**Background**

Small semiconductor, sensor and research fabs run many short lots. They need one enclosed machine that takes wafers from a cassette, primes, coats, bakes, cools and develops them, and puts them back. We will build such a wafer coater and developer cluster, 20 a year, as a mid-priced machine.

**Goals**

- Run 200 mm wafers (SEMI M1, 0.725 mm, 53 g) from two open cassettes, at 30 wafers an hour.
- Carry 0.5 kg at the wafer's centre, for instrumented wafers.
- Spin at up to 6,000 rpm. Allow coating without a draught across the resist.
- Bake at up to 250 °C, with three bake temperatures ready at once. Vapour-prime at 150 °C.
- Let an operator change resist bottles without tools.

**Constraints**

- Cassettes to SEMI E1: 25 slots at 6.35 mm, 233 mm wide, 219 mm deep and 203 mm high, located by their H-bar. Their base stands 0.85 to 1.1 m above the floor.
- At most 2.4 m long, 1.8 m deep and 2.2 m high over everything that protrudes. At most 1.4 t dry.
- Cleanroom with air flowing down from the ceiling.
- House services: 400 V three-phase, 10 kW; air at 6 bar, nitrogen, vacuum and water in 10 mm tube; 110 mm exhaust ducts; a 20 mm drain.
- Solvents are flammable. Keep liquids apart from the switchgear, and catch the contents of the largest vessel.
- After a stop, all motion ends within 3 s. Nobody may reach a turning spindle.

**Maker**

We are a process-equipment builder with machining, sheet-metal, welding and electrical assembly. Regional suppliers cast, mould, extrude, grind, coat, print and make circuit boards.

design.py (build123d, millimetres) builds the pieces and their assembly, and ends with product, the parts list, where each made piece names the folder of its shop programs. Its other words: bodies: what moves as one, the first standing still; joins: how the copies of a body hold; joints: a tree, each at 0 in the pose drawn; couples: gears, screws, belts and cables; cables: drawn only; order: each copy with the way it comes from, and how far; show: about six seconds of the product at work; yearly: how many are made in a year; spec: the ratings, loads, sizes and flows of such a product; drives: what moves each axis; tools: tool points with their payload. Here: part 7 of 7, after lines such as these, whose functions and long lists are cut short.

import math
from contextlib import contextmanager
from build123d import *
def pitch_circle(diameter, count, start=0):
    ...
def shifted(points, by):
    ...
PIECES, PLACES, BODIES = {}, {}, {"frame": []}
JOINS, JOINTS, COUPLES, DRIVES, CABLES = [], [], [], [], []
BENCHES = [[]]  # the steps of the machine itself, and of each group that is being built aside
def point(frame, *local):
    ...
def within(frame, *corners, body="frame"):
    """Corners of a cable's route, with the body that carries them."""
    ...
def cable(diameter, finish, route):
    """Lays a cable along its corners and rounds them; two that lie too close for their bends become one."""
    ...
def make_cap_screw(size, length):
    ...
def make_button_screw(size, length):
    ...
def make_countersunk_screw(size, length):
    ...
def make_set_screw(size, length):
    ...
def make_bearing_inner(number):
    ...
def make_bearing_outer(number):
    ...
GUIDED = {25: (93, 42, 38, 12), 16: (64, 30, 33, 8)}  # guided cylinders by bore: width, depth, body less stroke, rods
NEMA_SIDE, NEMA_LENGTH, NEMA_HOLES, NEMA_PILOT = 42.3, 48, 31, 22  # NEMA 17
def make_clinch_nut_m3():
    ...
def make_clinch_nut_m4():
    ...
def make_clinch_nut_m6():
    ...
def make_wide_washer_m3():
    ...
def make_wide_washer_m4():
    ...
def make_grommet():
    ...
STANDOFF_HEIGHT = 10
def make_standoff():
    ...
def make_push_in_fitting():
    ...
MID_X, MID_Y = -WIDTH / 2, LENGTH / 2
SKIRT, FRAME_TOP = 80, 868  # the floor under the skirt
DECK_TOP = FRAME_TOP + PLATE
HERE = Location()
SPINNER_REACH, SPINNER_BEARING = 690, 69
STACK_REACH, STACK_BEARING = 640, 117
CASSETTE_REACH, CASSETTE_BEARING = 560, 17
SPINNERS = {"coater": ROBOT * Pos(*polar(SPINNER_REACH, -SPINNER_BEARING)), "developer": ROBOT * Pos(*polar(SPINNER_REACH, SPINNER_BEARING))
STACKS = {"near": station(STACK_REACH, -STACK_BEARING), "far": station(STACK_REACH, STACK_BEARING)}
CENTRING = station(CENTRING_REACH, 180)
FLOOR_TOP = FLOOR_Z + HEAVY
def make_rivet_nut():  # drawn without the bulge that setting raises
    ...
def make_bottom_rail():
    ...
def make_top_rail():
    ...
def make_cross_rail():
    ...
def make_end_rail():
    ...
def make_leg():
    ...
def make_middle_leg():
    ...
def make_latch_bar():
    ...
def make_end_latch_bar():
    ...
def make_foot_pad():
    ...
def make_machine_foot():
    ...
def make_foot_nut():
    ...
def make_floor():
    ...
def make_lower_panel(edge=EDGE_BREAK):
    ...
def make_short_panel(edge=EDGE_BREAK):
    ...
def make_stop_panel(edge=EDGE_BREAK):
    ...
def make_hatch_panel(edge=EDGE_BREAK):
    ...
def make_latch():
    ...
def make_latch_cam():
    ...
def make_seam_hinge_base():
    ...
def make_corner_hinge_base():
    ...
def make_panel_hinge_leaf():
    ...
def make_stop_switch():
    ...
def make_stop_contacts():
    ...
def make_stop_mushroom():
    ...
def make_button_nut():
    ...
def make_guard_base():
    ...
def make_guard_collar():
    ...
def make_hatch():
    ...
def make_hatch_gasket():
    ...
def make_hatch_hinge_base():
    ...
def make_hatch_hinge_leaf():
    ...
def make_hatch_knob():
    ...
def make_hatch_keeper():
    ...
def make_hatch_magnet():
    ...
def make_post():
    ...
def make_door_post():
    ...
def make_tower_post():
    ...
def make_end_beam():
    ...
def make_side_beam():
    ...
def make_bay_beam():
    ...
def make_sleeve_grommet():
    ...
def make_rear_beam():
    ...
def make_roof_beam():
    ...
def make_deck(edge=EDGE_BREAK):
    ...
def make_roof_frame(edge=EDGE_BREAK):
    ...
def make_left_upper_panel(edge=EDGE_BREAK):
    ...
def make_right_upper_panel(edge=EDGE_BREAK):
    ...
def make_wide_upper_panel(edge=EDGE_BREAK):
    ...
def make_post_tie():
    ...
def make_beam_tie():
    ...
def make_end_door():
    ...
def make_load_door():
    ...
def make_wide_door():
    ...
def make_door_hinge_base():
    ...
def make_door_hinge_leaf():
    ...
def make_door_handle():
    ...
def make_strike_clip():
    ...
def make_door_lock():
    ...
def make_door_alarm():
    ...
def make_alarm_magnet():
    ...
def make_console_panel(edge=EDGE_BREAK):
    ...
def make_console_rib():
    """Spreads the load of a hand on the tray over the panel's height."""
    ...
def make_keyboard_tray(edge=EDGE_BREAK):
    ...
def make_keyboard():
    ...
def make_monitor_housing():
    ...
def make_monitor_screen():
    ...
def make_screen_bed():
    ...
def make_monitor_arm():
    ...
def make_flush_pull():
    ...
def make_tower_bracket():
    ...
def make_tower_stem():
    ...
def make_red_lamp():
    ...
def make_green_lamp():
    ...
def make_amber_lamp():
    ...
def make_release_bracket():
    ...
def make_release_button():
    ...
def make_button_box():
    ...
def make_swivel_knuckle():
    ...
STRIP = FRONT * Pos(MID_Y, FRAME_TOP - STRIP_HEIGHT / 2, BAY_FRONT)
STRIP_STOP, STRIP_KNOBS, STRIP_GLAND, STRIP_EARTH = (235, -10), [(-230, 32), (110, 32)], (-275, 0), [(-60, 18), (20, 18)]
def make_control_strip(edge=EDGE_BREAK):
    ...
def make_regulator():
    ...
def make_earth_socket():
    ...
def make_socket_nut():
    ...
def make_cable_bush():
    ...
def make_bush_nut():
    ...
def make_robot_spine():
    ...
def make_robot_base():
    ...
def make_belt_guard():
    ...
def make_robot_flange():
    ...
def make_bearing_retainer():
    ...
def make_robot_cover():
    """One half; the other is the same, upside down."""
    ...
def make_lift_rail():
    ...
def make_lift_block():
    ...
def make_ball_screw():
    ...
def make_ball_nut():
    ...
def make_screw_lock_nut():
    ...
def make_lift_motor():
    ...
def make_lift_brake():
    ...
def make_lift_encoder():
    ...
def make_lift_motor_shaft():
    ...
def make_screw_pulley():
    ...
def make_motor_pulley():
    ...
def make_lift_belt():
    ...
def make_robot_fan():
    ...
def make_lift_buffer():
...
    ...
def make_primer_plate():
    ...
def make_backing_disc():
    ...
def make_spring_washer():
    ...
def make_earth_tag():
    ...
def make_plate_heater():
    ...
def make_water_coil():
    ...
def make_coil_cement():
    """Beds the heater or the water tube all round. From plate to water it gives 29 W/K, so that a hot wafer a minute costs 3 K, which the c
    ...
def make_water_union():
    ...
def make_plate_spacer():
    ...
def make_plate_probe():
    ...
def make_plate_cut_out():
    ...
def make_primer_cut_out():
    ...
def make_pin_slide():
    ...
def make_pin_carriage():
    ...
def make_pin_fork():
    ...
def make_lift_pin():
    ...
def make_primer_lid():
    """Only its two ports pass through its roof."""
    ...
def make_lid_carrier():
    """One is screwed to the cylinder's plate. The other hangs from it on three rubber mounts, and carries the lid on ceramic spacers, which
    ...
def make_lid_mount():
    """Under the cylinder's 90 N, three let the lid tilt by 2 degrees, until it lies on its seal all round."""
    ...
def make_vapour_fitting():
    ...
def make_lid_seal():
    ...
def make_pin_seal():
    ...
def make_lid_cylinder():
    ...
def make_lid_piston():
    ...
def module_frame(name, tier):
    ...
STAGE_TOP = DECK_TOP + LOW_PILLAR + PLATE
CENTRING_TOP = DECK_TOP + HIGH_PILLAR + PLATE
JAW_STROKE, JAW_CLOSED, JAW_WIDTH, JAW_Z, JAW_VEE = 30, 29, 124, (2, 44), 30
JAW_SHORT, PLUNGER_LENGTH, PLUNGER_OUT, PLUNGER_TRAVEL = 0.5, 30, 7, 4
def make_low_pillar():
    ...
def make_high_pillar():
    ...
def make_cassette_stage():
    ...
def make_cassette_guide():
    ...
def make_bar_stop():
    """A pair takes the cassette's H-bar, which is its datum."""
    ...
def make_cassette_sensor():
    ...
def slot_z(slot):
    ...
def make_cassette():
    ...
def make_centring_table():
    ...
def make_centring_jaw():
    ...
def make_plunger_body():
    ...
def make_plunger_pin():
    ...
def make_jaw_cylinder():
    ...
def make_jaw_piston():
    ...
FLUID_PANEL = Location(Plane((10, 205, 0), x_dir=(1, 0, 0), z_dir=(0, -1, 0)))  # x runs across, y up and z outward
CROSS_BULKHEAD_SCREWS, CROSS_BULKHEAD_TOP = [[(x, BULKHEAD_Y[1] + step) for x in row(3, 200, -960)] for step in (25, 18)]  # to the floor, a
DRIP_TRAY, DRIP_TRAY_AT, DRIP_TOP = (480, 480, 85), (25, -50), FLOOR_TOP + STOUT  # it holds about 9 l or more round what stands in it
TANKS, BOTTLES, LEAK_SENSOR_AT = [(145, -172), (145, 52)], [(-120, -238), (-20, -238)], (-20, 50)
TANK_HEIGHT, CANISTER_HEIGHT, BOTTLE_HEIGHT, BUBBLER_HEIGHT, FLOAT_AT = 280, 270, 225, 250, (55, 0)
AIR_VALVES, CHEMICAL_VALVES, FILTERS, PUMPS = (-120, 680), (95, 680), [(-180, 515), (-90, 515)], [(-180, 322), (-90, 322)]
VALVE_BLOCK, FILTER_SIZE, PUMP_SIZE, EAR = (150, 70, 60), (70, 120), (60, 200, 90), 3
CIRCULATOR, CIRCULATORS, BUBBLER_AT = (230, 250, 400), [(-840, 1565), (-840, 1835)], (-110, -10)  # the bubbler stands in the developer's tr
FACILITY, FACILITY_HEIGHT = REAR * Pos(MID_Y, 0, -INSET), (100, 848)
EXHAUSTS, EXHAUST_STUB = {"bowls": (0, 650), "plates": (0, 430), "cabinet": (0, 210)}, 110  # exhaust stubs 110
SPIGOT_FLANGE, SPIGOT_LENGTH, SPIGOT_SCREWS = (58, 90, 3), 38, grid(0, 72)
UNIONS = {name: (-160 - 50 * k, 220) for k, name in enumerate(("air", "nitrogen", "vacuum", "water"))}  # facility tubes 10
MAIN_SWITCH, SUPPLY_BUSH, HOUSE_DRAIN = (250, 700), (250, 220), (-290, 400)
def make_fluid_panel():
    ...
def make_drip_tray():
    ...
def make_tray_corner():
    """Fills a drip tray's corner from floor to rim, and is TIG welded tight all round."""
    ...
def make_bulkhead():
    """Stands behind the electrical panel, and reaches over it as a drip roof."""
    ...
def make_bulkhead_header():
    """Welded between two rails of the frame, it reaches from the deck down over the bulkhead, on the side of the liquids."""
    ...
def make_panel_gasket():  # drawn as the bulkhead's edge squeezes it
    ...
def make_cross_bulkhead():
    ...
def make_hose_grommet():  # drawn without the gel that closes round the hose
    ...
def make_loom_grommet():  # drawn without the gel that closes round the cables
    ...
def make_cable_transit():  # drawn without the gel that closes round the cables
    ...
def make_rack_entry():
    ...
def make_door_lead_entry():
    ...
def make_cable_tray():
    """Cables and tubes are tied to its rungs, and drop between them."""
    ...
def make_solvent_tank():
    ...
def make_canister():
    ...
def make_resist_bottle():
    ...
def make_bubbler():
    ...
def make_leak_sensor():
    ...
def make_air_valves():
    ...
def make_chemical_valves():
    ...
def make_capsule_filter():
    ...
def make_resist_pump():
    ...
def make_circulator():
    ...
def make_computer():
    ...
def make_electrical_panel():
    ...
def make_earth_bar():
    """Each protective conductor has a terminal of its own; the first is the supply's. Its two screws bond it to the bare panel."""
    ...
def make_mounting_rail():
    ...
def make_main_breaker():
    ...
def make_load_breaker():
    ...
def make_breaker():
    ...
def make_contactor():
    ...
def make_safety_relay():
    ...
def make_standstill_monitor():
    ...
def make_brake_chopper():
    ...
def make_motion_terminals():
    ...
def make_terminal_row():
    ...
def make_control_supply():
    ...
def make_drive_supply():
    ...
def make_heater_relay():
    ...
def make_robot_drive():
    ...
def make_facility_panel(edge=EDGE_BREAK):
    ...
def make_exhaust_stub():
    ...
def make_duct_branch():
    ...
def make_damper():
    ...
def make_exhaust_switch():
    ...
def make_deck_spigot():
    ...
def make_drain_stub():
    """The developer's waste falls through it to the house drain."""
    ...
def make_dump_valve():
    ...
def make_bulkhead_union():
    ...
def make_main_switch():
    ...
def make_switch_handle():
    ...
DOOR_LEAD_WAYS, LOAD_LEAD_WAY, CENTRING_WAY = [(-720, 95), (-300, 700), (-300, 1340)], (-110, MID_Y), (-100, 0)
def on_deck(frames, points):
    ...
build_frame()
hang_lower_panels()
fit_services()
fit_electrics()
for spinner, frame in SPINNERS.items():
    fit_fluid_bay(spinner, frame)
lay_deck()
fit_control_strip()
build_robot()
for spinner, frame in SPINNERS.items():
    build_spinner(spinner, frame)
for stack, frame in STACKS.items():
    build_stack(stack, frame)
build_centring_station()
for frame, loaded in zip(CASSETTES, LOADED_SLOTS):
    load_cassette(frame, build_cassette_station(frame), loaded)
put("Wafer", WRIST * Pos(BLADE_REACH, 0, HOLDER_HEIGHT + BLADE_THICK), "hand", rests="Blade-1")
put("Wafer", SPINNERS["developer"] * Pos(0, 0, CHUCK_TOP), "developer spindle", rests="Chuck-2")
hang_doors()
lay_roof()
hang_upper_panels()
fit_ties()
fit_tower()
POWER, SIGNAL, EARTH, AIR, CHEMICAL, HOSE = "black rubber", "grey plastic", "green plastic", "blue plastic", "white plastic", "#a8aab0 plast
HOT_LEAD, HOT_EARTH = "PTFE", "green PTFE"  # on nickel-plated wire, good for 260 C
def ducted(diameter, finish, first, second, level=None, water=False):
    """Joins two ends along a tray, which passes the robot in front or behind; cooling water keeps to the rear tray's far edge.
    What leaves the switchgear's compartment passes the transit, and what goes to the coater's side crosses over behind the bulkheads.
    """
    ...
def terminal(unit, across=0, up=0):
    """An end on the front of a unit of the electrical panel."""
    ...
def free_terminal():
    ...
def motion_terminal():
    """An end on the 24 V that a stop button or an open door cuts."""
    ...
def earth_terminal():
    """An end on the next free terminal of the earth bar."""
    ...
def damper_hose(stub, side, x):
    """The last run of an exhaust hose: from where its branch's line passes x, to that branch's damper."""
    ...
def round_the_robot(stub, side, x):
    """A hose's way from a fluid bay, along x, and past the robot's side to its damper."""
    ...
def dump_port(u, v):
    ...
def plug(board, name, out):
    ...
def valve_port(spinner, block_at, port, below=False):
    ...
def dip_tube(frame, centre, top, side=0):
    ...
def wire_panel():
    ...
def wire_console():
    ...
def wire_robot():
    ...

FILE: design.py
def wire_spinner(name, at):
    lift, arm_lift, swing, board, base = f"{name} chuck lift", f"{name} arm lift", f"{name} arm swing", at * SHELF_BOARD, at * ARM_BASE
    lanes, service = iter(shifted(pitch_circle(28, 14), LOOM_AT)), iter(shifted(pitch_circle(26, 6), SERVICE_AT))

    def drop(top, bottom=FRAME_TOP - 20, ways=lanes):
        x, y = next(ways)
        return within(at, (x, y, top), (x, y, bottom))

    def from_board(plug_name, bottom=FRAME_TOP - 20):
        end, top = plug(board, plug_name, 36), 1850 + 6 * (len(CABLES) % 6)
        return end + within(HERE, (end[1][1].X, end[1][1].Y, top)) + drop(top, bottom)

    def amplifier(tier, y):
        return within(at * Pos(*CAGE_AT, SHELF_Z + 30 + 35 * tier), (-36, y, 0), (-120 + y / 2, y, 0))

    def from_amplifier(tier, y, bottom=FRAME_TOP - 20):
        z = SHELF_Z + 30 + 35 * tier
        return amplifier(tier, y) + within(at, (CAGE_AT[0] - 120 + y / 2, -10, z)) + drop(z, bottom)

    ducted(7, SIGNAL, from_board("supply"), motion_terminal())
    ducted(3, SIGNAL, from_amplifier(2, 0), terminal("Standstill monitor-1", up=10 if name == "coater" else 20))
    ducted(7, POWER, from_amplifier(0, -15), terminal("Drive supply-1", -10 if name == "coater" else 10))
    cable(4, SIGNAL, plug(board, "bus", 30) + within(at, (40, -301, SHELF_Z + 20), (60, -230, SHELF_Z + 100)) + amplifier(2, -15)[::-1])
    cable(6, POWER, from_amplifier(1, 15, 912) + within(at, (-110, 0, 912)) + within(at, (-110, 0, SPINDLE_Z + 6), (-36, 0, SPINDLE_Z + 6), body=lift))
    cable(4, SIGNAL, from_amplifier(2, 15, 922) + within(at, (-90, 0, 922)) + within(at, (-90, 0, DISC_Z[0] + 2), (-27, 0, DISC_Z[0] + 2), body=lift))
    socket_z = STEPPER_Z - NEMA_LENGTH + 5
    cable(5, SIGNAL, from_board("stepper 1", socket_z) + within(at, (72, 110, socket_z), (72, 10, socket_z), (STEPPER_AT[0], 10, socket_z), (STEPPER_AT[0], STEPPER_AT[1] - 27, socket_z)))
    ducted(3, SIGNAL, within(at, (STEPPER_AT[0] - 5, STEPPER_AT[1] - 27, socket_z), (STEPPER_AT[0] - 5, 4, socket_z), (79, 4, socket_z), (79, 104, socket_z)) + drop(socket_z), free_terminal())
    socket_z = SLED_TOP + NEMA_LENGTH - 5
    encoder = within(base, (SWING_CENTRES - 5, 27, socket_z), (SWING_CENTRES - 5, 76, socket_z), body=arm_lift) + within(base, (SWING_CENTRES - 5, 76, 990))
    ducted(3, SIGNAL, encoder + drop(990), free_terminal())
    cable(5, SIGNAL, from_board("stepper 2", 1000) + within(base, (SWING_CENTRES, 70, 1000)) + within(base, (SWING_CENTRES, 70, socket_z), (SWING_CENTRES, 27, socket_z), body=arm_lift))
    reed = within(base, (ARM_CYLINDER_X + 21, 23, 1150), (ARM_CYLINDER_X + 40, 60, 1150))
    cable(3, SIGNAL, from_board("inputs", 1150) + reed[::-1])
    ducted(5, SIGNAL, from_board("outputs"), valve_port(name, CHEMICAL_VALVES, 0))
    ducted(5, SIGNAL, free_terminal(), valve_port(name, AIR_VALVES, 19))
    ducted(5, POWER, motion_terminal(), valve_port(name, AIR_VALVES, 15))
    under = lambda block_at, port: valve_port(name, block_at, port, True)
    cable(3, SIGNAL, dip_tube(at, LEAK_SENSOR_AT, DRIP_TOP + 20) + within(at, (*LEAK_SENSOR_AT, 560)) + under(AIR_VALVES, 17)[::-1])
    for port, z in ((2, ARM_NOSE + 15), (3, TABLE_Z - 15)):
        ducted(4, AIR, within(base, (ARM_CYLINDER_X, -46.5, z), (ARM_CYLINDER_X, -80, z), (ARM_CYLINDER_X, -80, 1060)) + drop(980, ways=service), valve_port(name, AIR_VALVES, port))
    ducted(4, AIR, within(at, (0, 0, VACUUM_CAP_Z - 8), (0, 0, 960), body=lift) + drop(930, ways=service), valve_port(name, AIR_VALVES, 4))
    rinse = within(at * Pos(*RINSE_AT), (0, 0, TABLE_TOP + WEIR_HEIGHT - 8), (0, 0, TABLE_Z - 25))
    ducted(4, CHEMICAL, rinse + drop(1120, ways=service), valve_port(name, CHEMICAL_VALVES, 17))
    bath = at * Pos(*BATH_AT, TABLE_TOP)
    ducted(4, CHEMICAL, within(bath, (*BATH_FEED, -8), (*BATH_FEED, -190)) + drop(960, ways=service), valve_port(name, CHEMICAL_VALVES, 18))
    if name == "coater":
        for port, z in ((5, COVER_NOSE + 30), (6, COVER_NOSE + COVER_STROKE + 20)):
            ducted(4, AIR, within(at * GANTRY, (0, -46.5, z), (0, -80, z), (62, -80, z)) + drop(z), valve_port(name, AIR_VALVES, port))
        z = COVER_NOSE + 55  # the rod lock's own line
        to_lock = within(at * GANTRY, (0, -46.5, z), (0, -86, z), (68, -86, z)) + drop(z)
        ducted(4, AIR, to_lock, under(AIR_VALVES, 5) + within(at * FLUID_PANEL, (AIR_VALVES[0] - 31.5, AIR_VALVES[1] - 70, 85)))
        vent = min(TABLE_VENTS, key=lambda p: math.dist(p, (DISPLAY_AT[0], DISPLAY_AT[1] + 40)))
        display = within(at, (vent[0], DISPLAY_AT[1] + DISPLAY_CASE[1] / 2, TABLE_TOP + 40), (*vent, TABLE_TOP + 40), (*vent, 1150), (-170, -60, 960))
        ducted(3, SIGNAL, display + drop(940, ways=service), free_terminal())
        reeds = within(at * GANTRY, (-20, -23, SHELF_Z + 150), (-60, -23, SHELF_Z + 150)) + within(at, (-170, -120, SHELF_Z + 175), (-170, -312, SHELF_Z + 175))
        cable(3, SIGNAL, reeds + plug(board, "inputs", 30)[::-1])
        float_lead = dip_tube(at * Pos(*DRAIN_AT), FLOAT_AT, DRIP_TOP + CANISTER_HEIGHT - 15) + within(at, (-40, -110, 575), (-40, 120, 575))
        cable(3, SIGNAL, float_lead + under(AIR_VALVES, 19)[::-1])
    outlets = [(*port, -12) for port in NOZZLES[:len(NOZZLES_FITTED[name])]] + [(*EDGE_PORT, NEEDLE_Z[1] - 10)] * (name == "coater")
    for k, ((x, y, z), (u, v)) in enumerate(zip(outlets, pitch_circle(8, 5))):
        over = ARM_Z + ARM_HEIGHT - 5 - 3 * (k % 2)
        tube = within(at * ARM, (ARM_REACH + x, y, ARM_Z - HEAD_HEIGHT + z), (ARM_REACH + x, y, over), (u, v, over), (u, v, SLED_Z - 40), body=swing)
        ducted(4, CHEMICAL, tube + within(at * ARM, (u, v, FRAME_TOP - 20)), valve_port(name, CHEMICAL_VALVES, 2 + 3 * k))
    panel = at * FLUID_PANEL
    filter_port = lambda k, way: within(panel * Pos(*FILTERS[k]), *[(0, way * (FILTER_SIZE[1] / 2 + rise), FILTER_SIZE[0] / 2 + 22) for rise in (0, 22)])
    pump_port = lambda k, y: within(panel * Pos(*PUMPS[k]), (0, y, PUMP_SIZE[2] - 25 * (y < 0)), (0, y, PUMP_SIZE[2] + 40))
    for k, tank in enumerate(TANKS):
        top = DRIP_TOP + TANK_HEIGHT
        cable(4, CHEMICAL, filter_port(k, 1) + within(panel, (FILTERS[k][0], 597, 110), (40 + 21 * k, 597, 110)) + under(CHEMICAL_VALVES, 3 + 3 * k)[::-1])
        if name == "coater":
            cable(6, CHEMICAL, dip_tube(at, BOTTLES[k], DRIP_TOP + BOTTLE_HEIGHT) + within(at, (*BOTTLES[k], 470), (PUMPS[k][0], 30, 470)) + pump_port(k, 48)[::-1])
            cable(4, CHEMICAL, pump_port(k, 72) + within(panel, (FILTERS[k][0], 433, PUMP_SIZE[2] + 40)) + filter_port(k, -1)[::-1])
            cable(4, SIGNAL, pump_port(k, -60) + within(panel, (-20 - 8 * k, 290, 130), (-50 - 8 * k, 610, 130)) + under(AIR_VALVES, 15 - k)[::-1])
        feed = under(CHEMICAL_VALVES, 12 + 3 * k) if name == "coater" else filter_port(k, -1)
        cable(6 if name == "coater" else 4, CHEMICAL, dip_tube(at, tank, top, -1) + feed[::-1])
        ducted(4, AIR, dip_tube(at, tank, top, 1), valve_port(name, AIR_VALVES, 8 + k))
    spigot_end = TABLE_TOP + BOWL_FLOOR - STUB_LENGTH
    drain, purge = within(at, (*DRAIN_AT, spigot_end)), within(bath, (*BATH_DRAIN, -28), (*BATH_DRAIN, 730 - TABLE_TOP))
    if name == "coater":
        cable(DRAIN_HOSE, HOSE, drain + within(at, (*DRAIN_AT, DRIP_TOP + CANISTER_HEIGHT)))
        cable(10, HOSE, purge + dip_tube(at * Pos(*DRAIN_AT), (-20, 0), DRIP_TOP + CANISTER_HEIGHT)[::-1])
    else:
        (x, y), = on_deck([at], [DRAIN_AT])
        falling = within(HERE, (x, y, 600), (x - 160, y + 10, 585), (-975, y - 30, 560), (-1090, y - 150, 545), (-1090, MID_Y - HOUSE_DRAIN[0], HOUSE_DRAIN[1] + 10))
        cable(DRAIN_HOSE, HOSE, drain + falling + within(FACILITY, (*HOUSE_DRAIN, -35)))
        cable(10, HOSE, purge + within(at, (*DRAIN_AT, 690)))  # into a branch of the drain hose
    side, x = (-1, -636) if name == "coater" else (1, -660)
    cable(EXHAUST_HOSE, HOSE, within(at, (*EXHAUST_AT, spigot_end), (*EXHAUST_AT, EXHAUSTS["bowls"][1])) + round_the_robot("bowls", side, x))


def wire_stack(name, at, relays):
    board, under_deck, heaters = at * rack_board(), FRAME_TOP - 20, iter(relays)

    def to_board(plug_name, x, y):
        end = plug(board, plug_name, RACK_BOARD_X - x - STANDOFF_HEIGHT - BOARD_THICK)
        return within(at, (x, y, RACK_TOP - 30), (x, y, end[1][1].Z)) + end[::-1]

    for plug_name, y, source in (("supply", 44, motion_terminal()), ("outputs", 35, terminal(f"Heater relay-{relays[0]}"))):
        ducted(5, SIGNAL, to_board(plug_name, SHAFT_X - 11, y)[::-1] + within(at, (SHAFT_X - 8, y + 36, 1000), (SHAFT_X - 8, y + 36, under_deck)), source)
    for tier, kind in enumerate(MODULES[name]):
        module, x = module_frame(name, tier), SHAFT_X + 10 - 5 * tier
        down = lambda y, z: within(module, (x, y, z)) + within(at, (x, y, under_deck))
        probe = within(module, (0, 4, BACKING_Z - 2.2), (0, 42, BACKING_Z - 2.2), (-20, 78, 18), (x, 78, 18), (x, 35, 70))
        cable(2.5, HOT_LEAD, probe + to_board(f"probe {tier + 1}", x, 35))
        cable(3, SIGNAL, within(module, (SLIDE_X - 7, 14, 54), (SLIDE_X - 7, 45, 54), (x, 45, 54)) + to_board(f"stepper {tier + 1}", x, 45))
        cable(2, SIGNAL, within(module, (SLIDE_X - 7, 14, 41), (SLIDE_X - 7, 40, 41), (x, 40, 41)) + to_board("inputs", x, 40))  # home switch
        ends = [within(module, (COIL_END_X, y, COIL_Z), (COIL_END_X - 15, y, COIL_Z)) for y in (COIL_RUNS[0], -COIL_RUNS[0])]
        if kind == "cool":
            for way, (side, (u, v)) in enumerate(zip((-1, 1), WATER_WAYS[tier])):
                y = side * COIL_RUNS[0]
                hose = within(module, (COIL_END_X + UNION_GRIP - UNION_LENGTH, y, COIL_Z), (u, y, COIL_Z)) + within(at, (u, v, MODULE_Z[tier] - 15), (u, v, under_deck))
                ducted(8, AIR, hose, dip_tube(Pos(0, 40 * tier - 60), CIRCULATORS[0], FLOOR_TOP + CIRCULATOR[2], 4 * way - 2), water=True)
            continue
        tab = BACKING_Z - 11.6
        ducted(2.5, HOT_LEAD, ends[0] + down(COIL_RUNS[0] - 8, COIL_Z), terminal(f"Heater relay-{next(heaters)}", up=-20))
        cable(2.5, HOT_LEAD, ends[1] + within(module, (COIL_END_X - 15, -COIL_RUNS[0], 14), (CUTOUT_AT[0], -COIL_RUNS[0], 14), (CUTOUT_AT[0], -16, tab)))
        ducted(2.5, HOT_LEAD, within(module, (CUTOUT_AT[0], 16, tab), (CUTOUT_AT[0], COIL_RUNS[0] + 8, tab)) + down(COIL_RUNS[0] + 8, tab), free_terminal())
        tag = (EARTH_AT[0] - 14, EARTH_AT[1], BACKING_Z - 1.5)
        cable(2, HOT_EARTH, within(module, (COIL_END_X + 8, -COIL_RUNS[0], COIL_Z - 3), (COIL_END_X + 8, -COIL_RUNS[0] + 4, 20), (-40, -80, 20), tag))  # the sheath's lead
        ducted(2.5, HOT_EARTH, within(module, tag, (-25, -76, 23)) + down(-76, 23), earth_terminal())
        if kind == "primer":
            top, way = PLATE_TOP + LID_LIFT + LID_THICK, COIL_Z + 10
            out = lambda y, z: within(module, (DRAWER_X[0] + 20, y, z), (DRAWER_X[0] + 20, y, way)) + down(y, way)
            for k, (u, _) in enumerate(LID_PORTS):
                y = -COIL_RUNS[0] - 8 + 5 * k
                vapour = within(module, (u, 0, top + 10), (u, 0, top + 50 + 6 * k), body="primer lid") + within(module, (u, y, top + 50 + 6 * k)) + out(y, top + 50 + 6 * k)
                ducted(4, HOT_LEAD, vapour, valve_port("developer", AIR_VALVES, 10) if k else valve_port("developer", CHEMICAL_VALVES, 7))
                y, z = -COIL_RUNS[0] + 2 + 5 * k, PRIMER_NOSE + 18 + 30 * k
                ducted(4, AIR, within(module, (0, -32, z), (0, y, z)) + out(y, z), valve_port("developer", AIR_VALVES, 5 + k))
            z = PRIMER_NOSE + 30
            ducted(3, SIGNAL, within(module, (14, 16, z), (40, 16, z), (40, COIL_RUNS[0], z)) + out(COIL_RUNS[0], z), valve_port("developer", AIR_VALVES, 12))  # reed switches
    if "cool" in MODULES[name]:
        leak = within(at, (*STACK_LEAK_AT, DECK_TOP + 20), (*STACK_LEAK_AT, DECK_TOP + 45), (*STACK_LEAK_WAY, DECK_TOP + 45), (*STACK_LEAK_WAY, under_deck))
        ducted(3, SIGNAL, leak, valve_port("developer", AIR_VALVES, 7))
    (x, y), = on_deck([at], [(SHAFT_X, 0)])
    falling = within(HERE, (x, y, FRAME_TOP - SPIGOT_LENGTH), (x, y, EXHAUSTS["plates"][1]))
    cable(EXHAUST_HOSE, HOSE, falling + damper_hose("plates", 1 if y > MID_Y else -1, x))


def pipe_services():
    """Tubes and hoses end on the faces of valves, filters and spigots, without their fittings and band clamps"""
    inside = lambda name: within(FACILITY * Pos(*UNIONS[name]), (0, 0, -10), (0, 0, -150))

    def regulator(k, side):
        u, v = STRIP_KNOBS[k]
        return within(STRIP, (u + 4 * side, v, -40), (u + 4 * side, v, -64), (u + 4 * side, -25, -64), (u + 4 * side, -25, -220))

    cable(6, AIR, inside("air") + dump_port(0, -30)[::-1])  # all working air passes the dump valve
    for k, source in enumerate((dump_port(-15, 0), inside("nitrogen"))):
        ducted(6, AIR, source, regulator(k, -1))
        ducted(6, AIR, regulator(k, 1), valve_port("coater", AIR_VALVES, 16 + k))
    ducted(10, AIR, inside("vacuum"), valve_port("coater", AIR_VALVES, 18))
    for outlet, inlet in ((1, 16), (7, 17), (10, 18)):
        ducted(6, AIR, valve_port("coater", AIR_VALVES, outlet), valve_port("developer", AIR_VALVES, inlet))
    ducted(10, CHEMICAL, inside("water"), valve_port("developer", CHEMICAL_VALVES, 14))
    for side, finish, port in ((-1, AIR, valve_port("developer", AIR_VALVES, 11)), (1, CHEMICAL, valve_port("developer", CHEMICAL_VALVES, 19))):
        ducted(4, finish, dip_tube(SPINNERS["developer"], BUBBLER_AT, DRIP_TOP + BUBBLER_HEIGHT, side), port)
    for side, x in ((-1, -636), (1, -688)):  # they draw vapour from beside both drip trays
        cable(EXHAUST_HOSE, HOSE, round_the_robot("cabinet", side, x))
    for side in (-1, 1):
        ducted(8, AIR, dip_tube(HERE, CIRCULATORS[1], FLOOR_TOP + CIRCULATOR[2], 2 * side), valve_port("developer", CHEMICAL_VALVES, 10 + side))
    for k, (side, y) in enumerate((side, y) for side in (-1, 1) for y in (192, 235)):
        u, v = shifted(pitch_circle(14, 4), CENTRING_WAY)[k]
        top = CENTRING_TOP + GUIDED[16][1]
        tube = within(CENTRING, (0, side * y, top), (0, side * y, top + 30), (u, side * y, top + 30), (u, v, CENTRING_TOP - 100), (u, v, FRAME_TOP - 20))
        ducted(4, AIR, tube, valve_port("coater", AIR_VALVES, 11 + k))
    for k, side in enumerate((-1, 1)):  # the jaws' reed switches
        (u, v), top = CENTRING_WAY, CENTRING_TOP + GUIDED[16][1]
        lead = within(CENTRING, (-16, side * 214, top - 1), (-16, side * 214, top + 20), (u + 11, side * 214, top + 20), (u + 11, v + 2 * side, CENTRING_TOP - 100))
        ducted(3, SIGNAL, lead + within(CENTRING, (u + 11, v + 2 * side, FRAME_TOP - 20)), valve_port("developer", AIR_VALVES, 13 + k))


wire_panel()
wire_console()
wire_robot()
for spinner, frame in SPINNERS.items():
    wire_spinner(spinner, frame)
wire_stack("near", STACKS["near"], (1, 2, 3))
wire_stack("far", STACKS["far"], (4, 5))
pipe_services()

FLOWS = [{"of": "air", "bar": 0.8, "in": point(at, 0, 0, CHUCK_TOP - 2), "out": point(at, 0, 0, SPINDLE_END - 2), "bore": 3} for at in SPINNERS.values()]  # chuck vacuum
for tier in range(MODULES["far"].count("cool")):
    coil_in, coil_out = (point(module_frame("far", tier), COIL_END_X + 2, side * COIL_RUNS[0], COIL_Z) for side in (1, -1))
    FLOWS.append({"of": "water", "bar": 2, "in": coil_in, "out": coil_out, "bore": 3})


# ======================================================================================================================
# ======================================================================================================================

def robot_at(bearing_angle=None, reach=None, blade=None):
    """Joint values for the wafer's centre at that bearing and reach, and the blade's top at that height."""
    pose = {}
    if bearing_angle is not None:
        pose["turn"] = bearing_angle - TURN_DRAWN
    if reach is not None:
        pose["reach"] = round(math.degrees(math.asin((reach - BLADE_REACH) / (2 * LINK))) - REACH_DRAWN, 2)
    if blade is not None:
        pose["lift"] = round(blade - BLADE_Z, 2)
    return pose


ON_CHUCK, IN_OVEN, IN_CASSETTE = CHUCK_TOP + CHUCK_LIFT, MODULE_Z[1] + FORK_Z + PIN_LENGTH + PIN_LIFT, STAGE_TOP + slot_z(7)
DRAWN_IN, OVER_CENTRE = {"reach": 0}, -ARM_PARKED - NOZZLE_ANGLES[0]


def edge_swing():
    """The swing at which the lowered edge needle's jet meets the wafer's rim."""
    fall = ARM_Z - ARM_LIFT - HEAD_HEIGHT + NEEDLE_BEND - CHUCK_TOP - WAFER_THICK
    x, y = ARM_REACH + EDGE_PORT[0], EDGE_PORT[1] - fall * math.tan(math.radians(NEEDLE_SLANT))
    arm, rim = math.hypot(x, y), WAFER_D / 2 - EDGE_BEAD
    return round(-ARM_PARKED - math.degrees(math.atan2(y, x) + math.acos((arm ** 2 + ARM_REACH ** 2 - rim ** 2) / (2 * arm * ARM_REACH))), 1)


def copies(piece, shape):
    return [at * shape for at in PLACES[piece]]


if __name__ == "__main__":
    assembly = Compound(children=[
        *copies("Clinch nut M3", make_clinch_nut_m3()),  # Clinch nut M3
        *copies("Clinch nut M4", make_clinch_nut_m4()),  # Clinch nut M4
        *copies("Clinch nut M6", make_clinch_nut_m6()),  # Clinch nut M6
        *copies("Wide washer M3", make_wide_washer_m3()),  # Wide washer M3
        *copies("Wide washer M4", make_wide_washer_m4()),  # Wide washer M4
        *copies("Grommet", make_grommet()),  # Grommet
        *copies("Standoff", make_standoff()),  # Standoff
        *copies("Push-in fitting", make_push_in_fitting()),  # Push-in fitting
        *copies("Rivet nut", make_rivet_nut()),  # Rivet nut
        *copies("Bottom rail", make_bottom_rail()),  # Bottom rail
        *copies("Top rail", make_top_rail()),  # Top rail
        *copies("Cross rail", make_cross_rail()),  # Cross rail
        *copies("End rail", make_end_rail()),  # End rail
        *copies("Leg", make_leg()),  # Leg
        *copies("Middle leg", make_middle_leg()),  # Middle leg
        *copies("Latch bar", make_latch_bar()),  # Latch bar
        *copies("End latch bar", make_end_latch_bar()),  # End latch bar
        *copies("Foot pad", make_foot_pad()),  # Foot pad
        *copies("Machine foot", make_machine_foot()),  # Machine foot
        *copies("Foot nut", make_foot_nut()),  # Foot nut
        *copies("Floor", make_floor()),  # Floor
        *copies("Lower panel", make_lower_panel()),  # Lower panel
        *copies("Short panel", make_short_panel()),  # Short panel
        *copies("Stop panel", make_stop_panel()),  # Stop panel
        *copies("Hatch panel", make_hatch_panel()),  # Hatch panel
        *copies("Latch", make_latch()),  # Latch
        *copies("Latch cam", make_latch_cam()),  # Latch cam
        *copies("Seam hinge base", make_seam_hinge_base()),  # Seam hinge base
        *copies("Corner hinge base", make_corner_hinge_base()),  # Corner hinge base
        *copies("Panel hinge leaf", make_panel_hinge_leaf()),  # Panel hinge leaf
        *copies("Stop switch", make_stop_switch()),  # Stop switch
        *copies("Stop contacts", make_stop_contacts()),  # Stop contacts
        *copies("Stop mushroom", make_stop_mushroom()),  # Stop mushroom
        *copies("Button nut", make_button_nut()),  # Button nut
        *copies("Guard base", make_guard_base()),  # Guard base
        *copies("Guard collar", make_guard_collar()),  # Guard collar
        *copies("Hatch", make_hatch()),  # Hatch
        *copies("Hatch gasket", make_hatch_gasket()),  # Hatch gasket
        *copies("Hatch hinge base", make_hatch_hinge_base()),  # Hatch hinge base
        *copies("Hatch hinge leaf", make_hatch_hinge_leaf()),  # Hatch hinge leaf
        *copies("Hatch knob", make_hatch_knob()),  # Hatch knob
        *copies("Hatch keeper", make_hatch_keeper()),  # Hatch keeper
        *copies("Hatch magnet", make_hatch_magnet()),  # Hatch magnet
        *copies("Post", make_post()),  # Post
        *copies("Door post", make_door_post()),  # Door post
        *copies("Tower post", make_tower_post()),  # Tower post
        *copies("End beam", make_end_beam()),  # End beam
        *copies("Side beam", make_side_beam()),  # Side beam
        *copies("Bay beam", make_bay_beam()),  # Bay beam
        *copies("Sleeve grommet", make_sleeve_grommet()),  # Sleeve grommet
        *copies("Rear beam", make_rear_beam()),  # Rear beam
        *copies("Roof beam", make_roof_beam()),  # Roof beam
        *copies("Deck", make_deck()),  # Deck
        *copies("Roof frame", make_roof_frame()),  # Roof frame
        *copies("Left upper panel", make_left_upper_panel()),  # Left upper panel
        *copies("Right upper panel", make_right_upper_panel()),  # Right upper panel
        *copies("Wide upper panel", make_wide_upper_panel()),  # Wide upper panel
        *copies("Post tie", make_post_tie()),  # Post tie
        *copies("Beam tie", make_beam_tie()),  # Beam tie
        *copies("End door", make_end_door()),  # End door
        *copies("Load door", make_load_door()),  # Load door
        *copies("Wide door", make_wide_door()),  # Wide door
        *copies("Door hinge base", make_door_hinge_base()),  # Door hinge base
        *copies("Door hinge leaf", make_door_hinge_leaf()),  # Door hinge leaf
        *copies("Door handle", make_door_handle()),  # Door handle
        *copies("Strike clip", make_strike_clip()),  # Strike clip
        *copies("Door lock", make_door_lock()),  # Door lock
        *copies("Door alarm", make_door_alarm()),  # Door alarm
        *copies("Alarm magnet", make_alarm_magnet()),  # Alarm magnet
        *copies("Console panel", make_console_panel()),  # Console panel
        *copies("Console rib", make_console_rib()),  # Console rib
        *copies("Keyboard tray", make_keyboard_tray()),  # Keyboard tray
        *copies("Keyboard", make_keyboard()),  # Keyboard
        *copies("Monitor housing", make_monitor_housing()),  # Monitor housing
        *copies("Monitor screen", make_monitor_screen()),  # Monitor screen
        *copies("Screen bed", make_screen_bed()),  # Screen bed
        *copies("Monitor arm", make_monitor_arm()),  # Monitor arm
        *copies("Flush pull", make_flush_pull()),  # Flush pull
        *copies("Tower bracket", make_tower_bracket()),  # Tower bracket

        *copies("Tower stem", make_tower_stem()),  # Tower stem
        *copies("Red lamp", make_red_lamp()),  # Red lamp
        *copies("Green lamp", make_green_lamp()),  # Green lamp
        *copies("Amber lamp", make_amber_lamp()),  # Amber lamp
        *copies("Release bracket", make_release_bracket()),  # Release bracket
        *copies("Release button", make_release_button()),  # Release button
        *copies("Button box", make_button_box()),  # Button box
        *copies("Swivel knuckle", make_swivel_knuckle()),  # Swivel knuckle
        *copies("Control strip", make_control_strip()),  # Control strip
        *copies("Regulator", make_regulator()),  # Regulator
        *copies("Earth socket", make_earth_socket()),  # Earth socket
        *copies("Socket nut", make_socket_nut()),  # Socket nut
        *copies("Cable bush", make_cable_bush()),  # Cable bush
        *copies("Bush nut", make_bush_nut()),  # Bush nut
        *copies("Robot spine", make_robot_spine()),  # Robot spine
        *copies("Robot base", make_robot_base()),  # Robot base
        *copies("Belt guard", make_belt_guard()),  # Belt guard
        *copies("Robot flange", make_robot_flange()),  # Robot flange
        *copies("Bearing retainer", make_bearing_retainer()),  # Bearing retainer
        *copies("Robot cover", make_robot_cover()),  # Robot cover
        *copies("Lift rail", make_lift_rail()),  # Lift rail
        *copies("Lift block", make_lift_block()),  # Lift block
        *copies("Ball screw", make_ball_screw()),  # Ball screw
        *copies("Ball nut", make_ball_nut()),  # Ball nut
        *copies("Screw lock nut", make_screw_lock_nut()),  # Screw lock nut
        *copies("Lift motor", make_lift_motor()),  # Lift motor
        *copies("Lift brake", make_lift_brake()),  # Lift brake
        *copies("Lift encoder", make_lift_encoder()),  # Lift encoder
        *copies("Lift motor shaft", make_lift_motor_shaft()),  # Lift motor shaft
        *copies("Screw pulley", make_screw_pulley()),  # Screw pulley
        *copies("Motor pulley", make_motor_pulley()),  # Motor pulley
        *copies("Lift belt", make_lift_belt()),  # Lift belt
        *copies("Robot fan", make_robot_fan()),  # Robot fan
        *copies("Lift buffer", make_lift_buffer()),  # Lift buffer
        *copies("Buffer pillar", make_buffer_pillar()),  # Buffer pillar
        *copies("Limit switch", make_limit_switch()),  # Limit switch
        *copies("Carriage back", make_carriage_back()),  # Carriage back
        *copies("Carriage shelf", make_carriage_shelf()),  # Carriage shelf
        *copies("Reducer housing", make_reducer_housing()),  # Reducer housing
        *copies("Reducer output", make_reducer_output()),  # Reducer output
        *copies("Reducer input", make_reducer_input()),  # Reducer input
        *copies("Drive stator", make_drive_stator()),  # Drive stator
        *copies("Drive rotor", make_drive_rotor()),  # Drive rotor
        *copies("Encoder ring", make_encoder_ring()),  # Encoder ring
        *copies("Encoder reader", make_encoder_reader()),  # Encoder reader
        *copies("Drive housing", make_drive_housing()),  # Drive housing
        *copies("Rotor hub", make_rotor_hub()),  # Rotor hub
        *copies("Drive cap", make_drive_cap()),  # Drive cap
        *copies("Standing tube", make_standing_tube()),  # Standing tube
        *copies("Column foot", make_column_foot()),  # Column foot
        *copies("Column", make_column()),  # Column
        *copies("Column head", make_column_head()),  # Column head
        *copies("Inner link", make_inner_link()),  # Inner link
        *copies("Outer link", make_outer_link()),  # Outer link
        *copies("Inner lid", make_inner_lid()),  # Inner lid
        *copies("Outer lid", make_outer_lid()),  # Outer lid
        *copies("Elbow cap", make_elbow_cap()),  # Elbow cap
        *copies("Elbow post", make_elbow_post()),  # Elbow post
        *copies("Wrist post", make_wrist_post()),  # Wrist post
        *copies("Post lock nut", make_post_lock_nut()),  # Post lock nut
        *copies("Bearing spacer", make_bearing_spacer()),  # Bearing spacer
        *copies("Elbow hub", make_elbow_hub()),  # Elbow hub
        *copies("Wrist hub", make_wrist_hub()),  # Wrist hub
        *copies("Shoulder pulley", make_shoulder_pulley()),  # Shoulder pulley
        *copies("Elbow pulley", make_elbow_pulley()),  # Elbow pulley
        *copies("Arm belt", make_arm_belt()),  # Arm belt
        *copies("Belt idler", make_belt_idler()),  # Belt idler
        *copies("Sensor board", make_sensor_board()),  # Sensor board
        *copies("Blade holder", make_blade_holder()),  # Blade holder
        *copies("Blade", make_blade()),  # Blade
        *copies("Blade foil", make_blade_foil()),  # Blade foil
        *copies("Blade clamp", make_blade_clamp()),  # Blade clamp
        *copies("Slot scanner", make_slot_scanner()),  # Slot scanner
        *copies("Wafer", make_wafer()),  # Wafer
        *copies("Module board", make_module_board()),  # Module board
        *copies("Board bracket", make_board_bracket()),  # Board bracket
        *copies("Housing wall", make_housing_wall()),  # Housing wall
        *copies("Service wall", make_service_wall()),  # Service wall
        *copies("Service cover", make_service_cover()),  # Service cover
        *copies("Spinner table", make_spinner_table()),  # Spinner table
        *copies("Process display", make_process_display()),  # Process display
        *copies("Bowl", make_bowl()),  # Bowl
        *copies("Splash ring", make_splash_ring()),  # Splash ring
        *copies("Baffle", make_baffle()),  # Baffle
        *copies("Exhaust spigot", make_exhaust_spigot()),  # Exhaust spigot
        *copies("Drain spigot", make_drain_spigot()),  # Drain spigot
        *copies("Spindle housing", make_spindle_housing()),  # Spindle housing
        *copies("Spindle", make_spindle()),  # Spindle
        *copies("Chuck seal", make_chuck_seal()),  # Chuck seal
        *copies("Preload spring", make_preload_spring()),  # Preload spring
        *copies("Rotor sleeve", make_rotor_sleeve()),  # Rotor sleeve
        *copies("Spindle stator", make_spindle_stator()),  # Spindle stator
        *copies("Spindle rotor", make_spindle_rotor()),  # Spindle rotor
        *copies("Speed ring", make_speed_ring()),  # Speed ring
        *copies("Speed head", make_speed_head()),  # Speed head
        *copies("Vacuum cap", make_vacuum_cap()),  # Vacuum cap
        *copies("Vacuum seal", make_vacuum_seal()),  # Vacuum seal
        *copies("Chuck", make_chuck()),  # Chuck
        *copies("Spin dish", make_spin_dish()),  # Spin dish
        *copies("Spindle saddle", make_spindle_saddle()),  # Spindle saddle
        *copies("Spindle slider", make_spindle_slider()),  # Spindle slider
        *copies("Spindle yoke", make_spindle_yoke()),  # Spindle yoke
        *copies("Lift upright", make_lift_upright()),  # Lift upright
        *copies("Upright sole", make_upright_sole()),  # Upright sole
        *copies("Stepper foot", make_stepper_foot()),  # Stepper foot
        *copies("Chuck rail", make_chuck_rail()),  # Chuck rail
        *copies("Lead stepper", make_lead_stepper()),  # Lead stepper
        *copies("Stepper screw", make_stepper_screw()),  # Stepper screw
        *copies("Stepper nut", make_stepper_nut()),  # Stepper nut
        *copies("Arm cylinder", make_arm_cylinder()),  # Arm cylinder
        *copies("Arm piston", make_arm_piston()),  # Arm piston
        *copies("Arm sled", make_arm_sled()),  # Arm sled
        *copies("Arm pivot", make_arm_pivot()),  # Arm pivot
        *copies("Arm shaft", make_arm_shaft()),  # Arm shaft
        *copies("Bearing collar", make_bearing_collar()),  # Bearing collar
        *copies("Swing stepper", make_swing_stepper()),  # Swing stepper
        *copies("Swing shaft", make_swing_shaft()),  # Swing shaft
        *copies("Swing wheel", make_swing_wheel()),  # Swing wheel
        *copies("Swing pinion", make_swing_pinion()),  # Swing pinion
        *copies("Swing belt", make_swing_belt()),  # Swing belt
        *copies("Arm hub", make_arm_hub()),  # Arm hub
        *copies("Arm sleeve", make_arm_sleeve()),  # Arm sleeve
        *copies("Dispense arm", make_dispense_arm()),  # Dispense arm
        *copies("Arm lid", make_arm_lid()),  # Arm lid
        *copies("Nozzle head", make_nozzle_head()),  # Nozzle head
        *copies("Nozzle", make_nozzle()),  # Nozzle
        *copies("Spray nozzle", make_spray_nozzle()),  # Spray nozzle
        *copies("Ferrule", make_ferrule()),  # Ferrule
        *copies("Edge needle", make_edge_needle()),  # Edge needle
        *copies("Parking bath", make_parking_bath()),  # Parking bath
        *copies("Drain nipple", make_drain_nipple()),  # Drain nipple
        *copies("Shelf", make_shelf()),  # Shelf
        *copies("Hanger", make_hanger()),  # Hanger
        *copies("Cage side", make_cage_side()),  # Cage side
        *copies("Spindle amplifier", make_spindle_amplifier()),  # Spindle amplifier
        *copies("Cover mast", make_cover_mast()),  # Cover mast
        *copies("Cover boom", make_cover_boom()),  # Cover boom
        *copies("Cover cylinder", make_cover_cylinder()),  # Cover cylinder
        *copies("Cover piston", make_cover_piston()),  # Cover piston
        *copies("Cover housing", make_cover_housing()),  # Cover housing
        *copies("Cover stem", make_cover_stem()),  # Cover stem
        *copies("Cover mount", make_cover_mount()),  # Cover mount
        *copies("Spin cover", make_spin_cover()),  # Spin cover
        *copies("Cover spacer", make_cover_spacer()),  # Cover spacer
        *copies("Rack side", make_rack_side()),  # Rack side
        *copies("Runner", make_runner()),  # Runner
        *copies("Rack back", make_rack_back()),  # Rack back
        *copies("Near shaft wall", make_near_shaft_wall()),  # Near shaft wall
        *copies("Far shaft wall", make_far_shaft_wall()),  # Far shaft wall
        *copies("Rack top", make_rack_top()),  # Rack top
        *copies("Drawer", make_drawer()),  # Drawer
        *copies("Hood", make_hood()),  # Hood
        *copies("Primer front", make_primer_front()),  # Primer front
        *copies("Heat shield", make_heat_shield()),  # Heat shield
        *copies("Thermal plate", make_thermal_plate()),  # Thermal plate
        *copies("Primer plate", make_primer_plate()),  # Primer plate
        *copies("Backing disc", make_backing_disc()),  # Backing disc
        *copies("Spring washer", make_spring_washer()),  # Spring washer
        *copies("Earth tag", make_earth_tag()),  # Earth tag
        *copies("Plate heater", make_plate_heater()),  # Plate heater
        *copies("Water coil", make_water_coil()),  # Water coil
        *copies("Coil cement", make_coil_cement()),  # Coil cement
        *copies("Water union", make_water_union()),  # Water union
        *copies("Plate spacer", make_plate_spacer()),  # Plate spacer
        *copies("Plate probe", make_plate_probe()),  # Plate probe
        *copies("Plate cut-out", make_plate_cut_out()),  # Plate cut-out
        *copies("Primer cut-out", make_primer_cut_out()),  # Primer cut-out
        *copies("Pin slide", make_pin_slide()),  # Pin slide
        *copies("Pin carriage", make_pin_carriage()),  # Pin carriage
        *copies("Pin fork", make_pin_fork()),  # Pin fork
        *copies("Lift pin", make_lift_pin()),  # Lift pin
        *copies("Primer lid", make_primer_lid()),  # Primer lid
        *copies("Lid carrier", make_lid_carrier()),  # Lid carrier
        *copies("Lid mount", make_lid_mount()),  # Lid mount
        *copies("Vapour fitting", make_vapour_fitting()),  # Vapour fitting
        *copies("Lid seal", make_lid_seal()),  # Lid seal
        *copies("Pin seal", make_pin_seal()),  # Pin seal
        *copies("Lid cylinder", make_lid_cylinder()),  # Lid cylinder
        *copies("Lid piston", make_lid_piston()),  # Lid piston
        *copies("Low pillar", make_low_pillar()),  # Low pillar
        *copies("High pillar", make_high_pillar()),  # High pillar
        *copies("Cassette stage", make_cassette_stage()),  # Cassette stage
        *copies("Cassette guide", make_cassette_guide()),  # Cassette guide
        *copies("Bar stop", make_bar_stop()),  # Bar stop
        *copies("Cassette sensor", make_cassette_sensor()),  # Cassette sensor
        *copies("Cassette", make_cassette()),  # Cassette
        *copies("Centring table", make_centring_table()),  # Centring table
        *copies("Centring jaw", make_centring_jaw()),  # Centring jaw
        *copies("Plunger body", make_plunger_body()),  # Plunger body
        *copies("Plunger pin", make_plunger_pin()),  # Plunger pin
        *copies("Jaw cylinder", make_jaw_cylinder()),  # Jaw cylinder
        *copies("Jaw piston", make_jaw_piston()),  # Jaw piston
        *copies("Fluid panel", make_fluid_panel()),  # Fluid panel
        *copies("Drip tray", make_drip_tray()),  # Drip tray
        *copies("Tray corner", make_tray_corner()),  # Tray corner
        *copies("Bulkhead", make_bulkhead()),  # Bulkhead
        *copies("Bulkhead header", make_bulkhead_header()),  # Bulkhead header
        *copies("Panel gasket", make_panel_gasket()),  # Panel gasket
        *copies("Cross bulkhead", make_cross_bulkhead()),  # Cross bulkhead
        *copies("Hose grommet", make_hose_grommet()),  # Hose grommet
        *copies("Loom grommet", make_loom_grommet()),  # Loom grommet
        *copies("Cable transit", make_cable_transit()),  # Cable transit
        *copies("Rack entry", make_rack_entry()),  # Rack entry
        *copies("Door lead entry", make_door_lead_entry()),  # Door lead entry
        *copies("Cable tray", make_cable_tray()),  # Cable tray
        *copies("Solvent tank", make_solvent_tank()),  # Solvent tank
        *copies("Canister", make_canister()),  # Canister
        *copies("Resist bottle", make_resist_bottle()),  # Resist bottle
        *copies("Bubbler", make_bubbler()),  # Bubbler
        *copies("Leak sensor", make_leak_sensor()),  # Leak sensor
        *copies("Air valves", make_air_valves()),  # Air valves
        *copies("Chemical valves", make_chemical_valves()),  # Chemical valves
        *copies("Capsule filter", make_capsule_filter()),  # Capsule filter
        *copies("Resist pump", make_resist_pump()),  # Resist pump
        *copies("Circulator", make_circulator()),  # Circulator
        *copies("Computer", make_computer()),  # Computer
        *copies("Electrical panel", make_electrical_panel()),  # Electrical panel
        *copies("Earth bar", make_earth_bar()),  # Earth bar
        *copies("Mounting rail", make_mounting_rail()),  # Mounting rail
        *copies("Main breaker", make_main_breaker()),  # Main breaker
        *copies("Load breaker", make_load_breaker()),  # Load breaker
        *copies("Breaker", make_breaker()),  # Breaker
        *copies("Contactor", make_contactor()),  # Contactor
        *copies("Safety relay", make_safety_relay()),  # Safety relay
        *copies("Standstill monitor", make_standstill_monitor()),  # Standstill monitor
        *copies("Brake chopper", make_brake_chopper()),  # Brake chopper
        *copies("Motion terminals", make_motion_terminals()),  # Motion terminals
        *copies("Terminal row", make_terminal_row()),  # Terminal row
        *copies("Control supply", make_control_supply()),  # Control supply
        *copies("Drive supply", make_drive_supply()),  # Drive supply
        *copies("Heater relay", make_heater_relay()),  # Heater relay
        *copies("Robot drive", make_robot_drive()),  # Robot drive
        *copies("Facility panel", make_facility_panel()),  # Facility panel
        *copies("Exhaust stub", make_exhaust_stub()),  # Exhaust stub
        *copies("Duct branch", make_duct_branch()),  # Duct branch
        *copies("Damper", make_damper()),  # Damper
        *copies("Exhaust switch", make_exhaust_switch()),  # Exhaust switch
        *copies("Deck spigot", make_deck_spigot()),  # Deck spigot
        *copies("Drain stub", make_drain_stub()),  # Drain stub
        *copies("Dump valve", make_dump_valve()),  # Dump valve
        *copies("Bulkhead union", make_bulkhead_union()),  # Bulkhead union
        *copies("Main switch", make_main_switch()),  # Main switch
        *copies("Switch handle", make_switch_handle()),  # Switch handle
        *copies("Bearing 6000 inner", make_bearing_inner("6000")),  # Bearing 6000 inner
        *copies("Bearing 6000 outer", make_bearing_outer("6000")),  # Bearing 6000 outer
        *copies("Bearing 6001 inner", make_bearing_inner("6001")),  # Bearing 6001 inner
        *copies("Bearing 6001 outer", make_bearing_outer("6001")),  # Bearing 6001 outer
        *copies("Bearing 6004 inner", make_bearing_inner("6004")),  # Bearing 6004 inner
        *copies("Bearing 6004 outer", make_bearing_outer("6004")),  # Bearing 6004 outer
        *copies("Bearing 6802 inner", make_bearing_inner("6802")),  # Bearing 6802 inner
        *copies("Bearing 6802 outer", make_bearing_outer("6802")),  # Bearing 6802 outer
        *copies("Bearing 6804 inner", make_bearing_inner("6804")),  # Bearing 6804 inner
        *copies("Bearing 6804 outer", make_bearing_outer("6804")),  # Bearing 6804 outer
        *copies("Cap screw M3x6", make_cap_screw(3, 6)),  # Cap screw M3x6
        *copies("Cap screw M3x8", make_cap_screw(3, 8)),  # Cap screw M3x8
        *copies("Cap screw M3x10", make_cap_screw(3, 10)),  # Cap screw M3x10
        *copies("Cap screw M3x12", make_cap_screw(3, 12)),  # Cap screw M3x12
        *copies("Cap screw M3x14", make_cap_screw(3, 14)),  # Cap screw M3x14
        *copies("Cap screw M3x16", make_cap_screw(3, 16)),  # Cap screw M3x16
        *copies("Cap screw M3x25", make_cap_screw(3, 25)),  # Cap screw M3x25
        *copies("Cap screw M3x30", make_cap_screw(3, 30)),  # Cap screw M3x30
        *copies("Cap screw M4x10", make_cap_screw(4, 10)),  # Cap screw M4x10
        *copies("Cap screw M4x12", make_cap_screw(4, 12)),  # Cap screw M4x12
        *copies("Cap screw M4x14", make_cap_screw(4, 14)),  # Cap screw M4x14
        *copies("Cap screw M4x16", make_cap_screw(4, 16)),  # Cap screw M4x16
        *copies("Cap screw M4x25", make_cap_screw(4, 25)),  # Cap screw M4x25
        *copies("Cap screw M4x40", make_cap_screw(4, 40)),  # Cap screw M4x40
        *copies("Cap screw M5x10", make_cap_screw(5, 10)),  # Cap screw M5x10
        *copies("Cap screw M5x12", make_cap_screw(5, 12)),  # Cap screw M5x12
        *copies("Cap screw M5x16", make_cap_screw(5, 16)),  # Cap screw M5x16
        *copies("Cap screw M5x20", make_cap_screw(5, 20)),  # Cap screw M5x20
        *copies("Cap screw M5x25", make_cap_screw(5, 25)),  # Cap screw M5x25
        *copies("Cap screw M5x30", make_cap_screw(5, 30)),  # Cap screw M5x30
        *copies("Cap screw M5x35", make_cap_screw(5, 35)),  # Cap screw M5x35
        *copies("Cap screw M5x70", make_cap_screw(5, 70)),  # Cap screw M5x70
        *copies("Cap screw M6x16", make_cap_screw(6, 16)),  # Cap screw M6x16
        *copies("Cap screw M6x20", make_cap_screw(6, 20)),  # Cap screw M6x20
        *copies("Cap screw M6x25", make_cap_screw(6, 25)),  # Cap screw M6x25
        *copies("Cap screw M8x20", make_cap_screw(8, 20)),  # Cap screw M8x20
        *copies("Cap screw M8x35", make_cap_screw(8, 35)),  # Cap screw M8x35
        *copies("Button screw M3x6", make_button_screw(3, 6)),  # Button screw M3x6
        *copies("Button screw M3x8", make_button_screw(3, 8)),  # Button screw M3x8
        *copies("Button screw M3x16", make_button_screw(3, 16)),  # Button screw M3x16
        *copies("Button screw M4x6", make_button_screw(4, 6)),  # Button screw M4x6
        *copies("Button screw M4x8", make_button_screw(4, 8)),  # Button screw M4x8
        *copies("Button screw M4x10", make_button_screw(4, 10)),  # Button screw M4x10
        *copies("Button screw M4x12", make_button_screw(4, 12)),  # Button screw M4x12
        *copies("Button screw M4x20", make_button_screw(4, 20)),  # Button screw M4x20
        *copies("Button screw M5x8", make_button_screw(5, 8)),  # Button screw M5x8
        *copies("Button screw M5x10", make_button_screw(5, 10)),  # Button screw M5x10
        *copies("Button screw M5x12", make_button_screw(5, 12)),  # Button screw M5x12
        *copies("Button screw M6x10", make_button_screw(6, 10)),  # Button screw M6x10
        *copies("Button screw M6x16", make_button_screw(6, 16)),  # Button screw M6x16
        *copies("Button screw M6x20", make_button_screw(6, 20)),  # Button screw M6x20
        *copies("Countersunk screw M3x8", make_countersunk_screw(3, 8)),  # Countersunk screw M3x8
        *copies("Countersunk screw M3x12", make_countersunk_screw(3, 12)),  # Countersunk screw M3x12
        *copies("Countersunk screw M3x25", make_countersunk_screw(3, 25)),  # Countersunk screw M3x25
        *copies("Countersunk screw M4x10", make_countersunk_screw(4, 10)),  # Countersunk screw M4x10
        *copies("Countersunk screw M4x12", make_countersunk_screw(4, 12)),  # Countersunk screw M4x12
        *copies("Countersunk screw M4x16", make_countersunk_screw(4, 16)),  # Countersunk screw M4x16
        *copies("Countersunk screw M4x20", make_countersunk_screw(4, 20)),  # Countersunk screw M4x20
        *copies("Countersunk screw M5x12", make_countersunk_screw(5, 12)),  # Countersunk screw M5x12
        *copies("Countersunk screw M5x16", make_countersunk_screw(5, 16)),  # Countersunk screw M5x16
        *copies("Countersunk screw M5x20", make_countersunk_screw(5, 20)),  # Countersunk screw M5x20
        *copies("Countersunk screw M5x25", make_countersunk_screw(5, 25)),  # Countersunk screw M5x25
        *copies("Countersunk screw M6x20", make_countersunk_screw(6, 20)),  # Countersunk screw M6x20
        *copies("Countersunk screw M6x25", make_countersunk_screw(6, 25)),  # Countersunk screw M6x25
        *copies("Countersunk screw M6x30", make_countersunk_screw(6, 30)),  # Countersunk screw M6x30
        *copies("Countersunk screw M8x25", make_countersunk_screw(8, 25)),  # Countersunk screw M8x25
        *copies("Countersunk screw M8x30", make_countersunk_screw(8, 30)),  # Countersunk screw M8x30
        *copies("Set screw M3x6", make_set_screw(3, 6)),  # Set screw M3x6
        *copies("Set screw M4x4", make_set_screw(4, 4)),  # Set screw M4x4
        *copies("Set screw M4x6", make_set_screw(4, 6)),  # Set screw M4x6
        *copies("Set screw M4x10", make_set_screw(4, 10)),  # Set screw M4x10
        *copies("Set screw M5x8", make_set_screw(5, 8)),  # Set screw M5x8
    ])

product = {
    "name": "Wafer coater and developer cluster",
    "yearly": 20,

    "pieces": PIECES,
    "bodies": BODIES,
    "joins": JOINS,
    "joints": JOINTS,
    "couples": COUPLES,
    "drives": DRIVES,
    "tools": [{"on": "Blade-1", "at": point(WRIST, BLADE_REACH, 0, HOLDER_HEIGHT + BLADE_THICK), "payload_kg": 0.5}],
    # Rails:
    #   400 V, three phases, 16 A: supply bush, main switch, and the main breaker with its residual current trip.
    #   Earth: from the supply to the first terminal of the earth bar, and from a terminal each to the terminal row, both racks, the wrist strap sockets,
    #     and a tag on each heated plate, which the heater's sheath is wired to.
    #   230 V, 10 A, always on: breaker 1 to the control supply; breaker 2 to the terminals for computer, monitor and circulators.
    #   230 V, switched, 10 A a phase: load breaker and contactors 1 and 2. L1 and L2 feed two heaters each, 7 A; L3 one heater and the drive supply, 8 A.
    #   48 V, 20 A, 60 A peak: drive supply to the three robot drives and both spindle amplifiers. The brake chopper burns what they feed back.
    #   24 V, always on, 20 A: control supply and fused terminals to the safety relay, locks, sensors, encoders, tower, fan and the chucks' vacuum valves.
    #   24 V, motion, 14 A: control supply, contactors 3 and 4 in series, and the motion terminals to the four module boards (all eleven steppers,
    #     chemical valves, heater relays), to the cylinders' solenoids and the pumps on both valve terminals, and to the dump valve.
    #   5 V, 0.5 A: a converter on each module board. The computer reaches boards, drives and amplifiers by RS-485 through the terminals.
    #   Air, 6 bar: union, dump valve, regulator, both valve terminals, and 4 mm tubes to all six cylinders and the cover's rod lock. Cover and jaws close at 3 bar.
    #   Exhaust: three stubs, each with a Y branch, a damper for each of its two hoses, and a pressure switch. The three switches, 4 mm, lie in series
    #     with the coil of contactor 3: without suction, the chemical valves, pumps and heaters have no supply.
    # Stop: three stop buttons and the switches of four guard locks lie in both channels of the safety relay, 5 mm and 4 mm. It cuts all 22 drives:
    #   At once it drops contactors 3 and 4. Steppers, pumps, chemical valves and heaters lose their supply, the dump valve vents the cylinders,
    #     and the rod locks hold cover, dispense arms and primer lid. It also opens the safe stop inputs: the robot halts and its brake sets,
    #     and the spindles brake at 330 rad/s2 at most, which asks 3.5 N m of the covered one: 2 kJ in 2 s.
    #   After 3 s it drops contactors 1 and 2, and with them the 48 V. Without supply, the amplifiers short their motors.
    #   A release button frees the doors only when the standstill monitor has zero speed from both amplifiers, 3 mm cables. Chuck vacuum stays on.
    # Loads, with their driver or input and their cable:
    #   Lift motor and brake: robot drive 1, 6 mm cable; its encoder, 5 mm; both limit switches, 3 mm each.
    #   Turn and reach motors with their encoders: robot drives 2 and 3, a 6 mm hybrid cable each, a retractile coil under the carriage.
    #   Slot scanner and sensor board: 24 V and inputs on the terminals, 3 mm cable through all hollow joints. Robot fan: 24 V, 3 mm.
    #   Spindle motors and encoders: the amplifier in each card cage, 6 mm and 4 mm cables down the loom.
    #   Chuck lift and swing steppers: drivers 1 and 2 of the spinner's board, 5 mm each; their encoders: the bus, 3 mm each.
    #   Reed switches, 3 mm a pair: arm and cover cylinders, the spinner board's inputs; primer lid and jaws, the developer's I/O module.
    #   Seven chemical valves: the spinner board's outputs, 5 mm. Air valves: the bus, 5 mm; pumps, leak sensors and the waste float: their I/O module.
    #   Pin slides, their home switches and the probes: drivers, inputs and probe inputs 1 to 4 of the stack's board, 3, 2 and 2.5 mm.
    #   Heaters: a heater relay each, worked by the stack board's outputs, with the cut-out in series, 2.5 mm leads.
    #   Tower, release buttons, process display and cassette sensors: terminals, 4 mm and 3 mm. Monitor and keyboard: the computer, through the strip's bush.
    "cables": CABLES,
    "order": BENCHES[0],
    "show": [
        {"move": {"load door right": 70}, "seconds": 0.4},
        {"move": {"load door right": 0}, "seconds": 0.4},
        {"move": robot_at(-CASSETTE_BEARING, blade=IN_CASSETTE + 2), "seconds": 0.8},
        {"move": robot_at(reach=CASSETTE_REACH), "seconds": 0.5},
        {"move": DRAWN_IN, "seconds": 0.5},
        {"move": {**robot_at(-SPINNER_BEARING, blade=ON_CHUCK + 12), "coater chuck lift": CHUCK_LIFT, "left jaw": JAW_CLOSED, "right jaw": JAW_CLOSED - JAW_SHORT}, "seconds": 0.7},
        {"move": robot_at(reach=SPINNER_REACH), "seconds": 0.6},
        {"move": robot_at(blade=ON_CHUCK + 0.5), "seconds": 0.2},
        {"move": robot_at(blade=ON_CHUCK + 12), "seconds": 0.2},
        {"move": {**DRAWN_IN, "left jaw": 0, "right jaw": 0}, "seconds": 0.6},
        {"move": {**robot_at(-STACK_BEARING, blade=IN_OVEN + 4), "near pins 2": PIN_LIFT, "coater chuck lift": 0, "coater arm swing": OVER_CENTRE,
                  "developer arm swing": OVER_CENTRE, "developer spindle": 360}, "seconds": 0.9},
        {"move": {**robot_at(reach=STACK_REACH), "coater arm lift": -ARM_LIFT, "developer arm lift": -ARM_LIFT, "coater spindle": 720, "developer spindle": 1080}, "seconds": 0.7},
        {"move": {**DRAWN_IN, "coater arm swing": edge_swing(), "coater spindle": 1080, "developer spindle": 1440}, "seconds": 0.5},
        {"move": {"coater arm lift": 0, "developer arm lift": 0, "coater spindle": 1440, "developer spindle": 1800}, "seconds": 0.4},
        {"move": {**robot_at(SPINNER_BEARING, blade=BLADE_Z), "near pins 2": 0, "coater arm swing": 0, "developer arm swing": 0, "primer lid": -LID_LIFT}, "seconds": 0.7},
        {"move": {"cover lift": -COVER_LIFT}, "seconds": 0.5},
        {"move": {"cover": 1080, "coater spindle": 1440 + 1080, "developer spindle": 2880}, "seconds": 0.6},
    ],
    "spec": {"grams": 900000, "volts": 400, "watts": 10000, "hot": {f"Plate heater-{k}": 250 if k < 5 else 150 for k in range(1, 6)}, "flows": FLOWS},
}
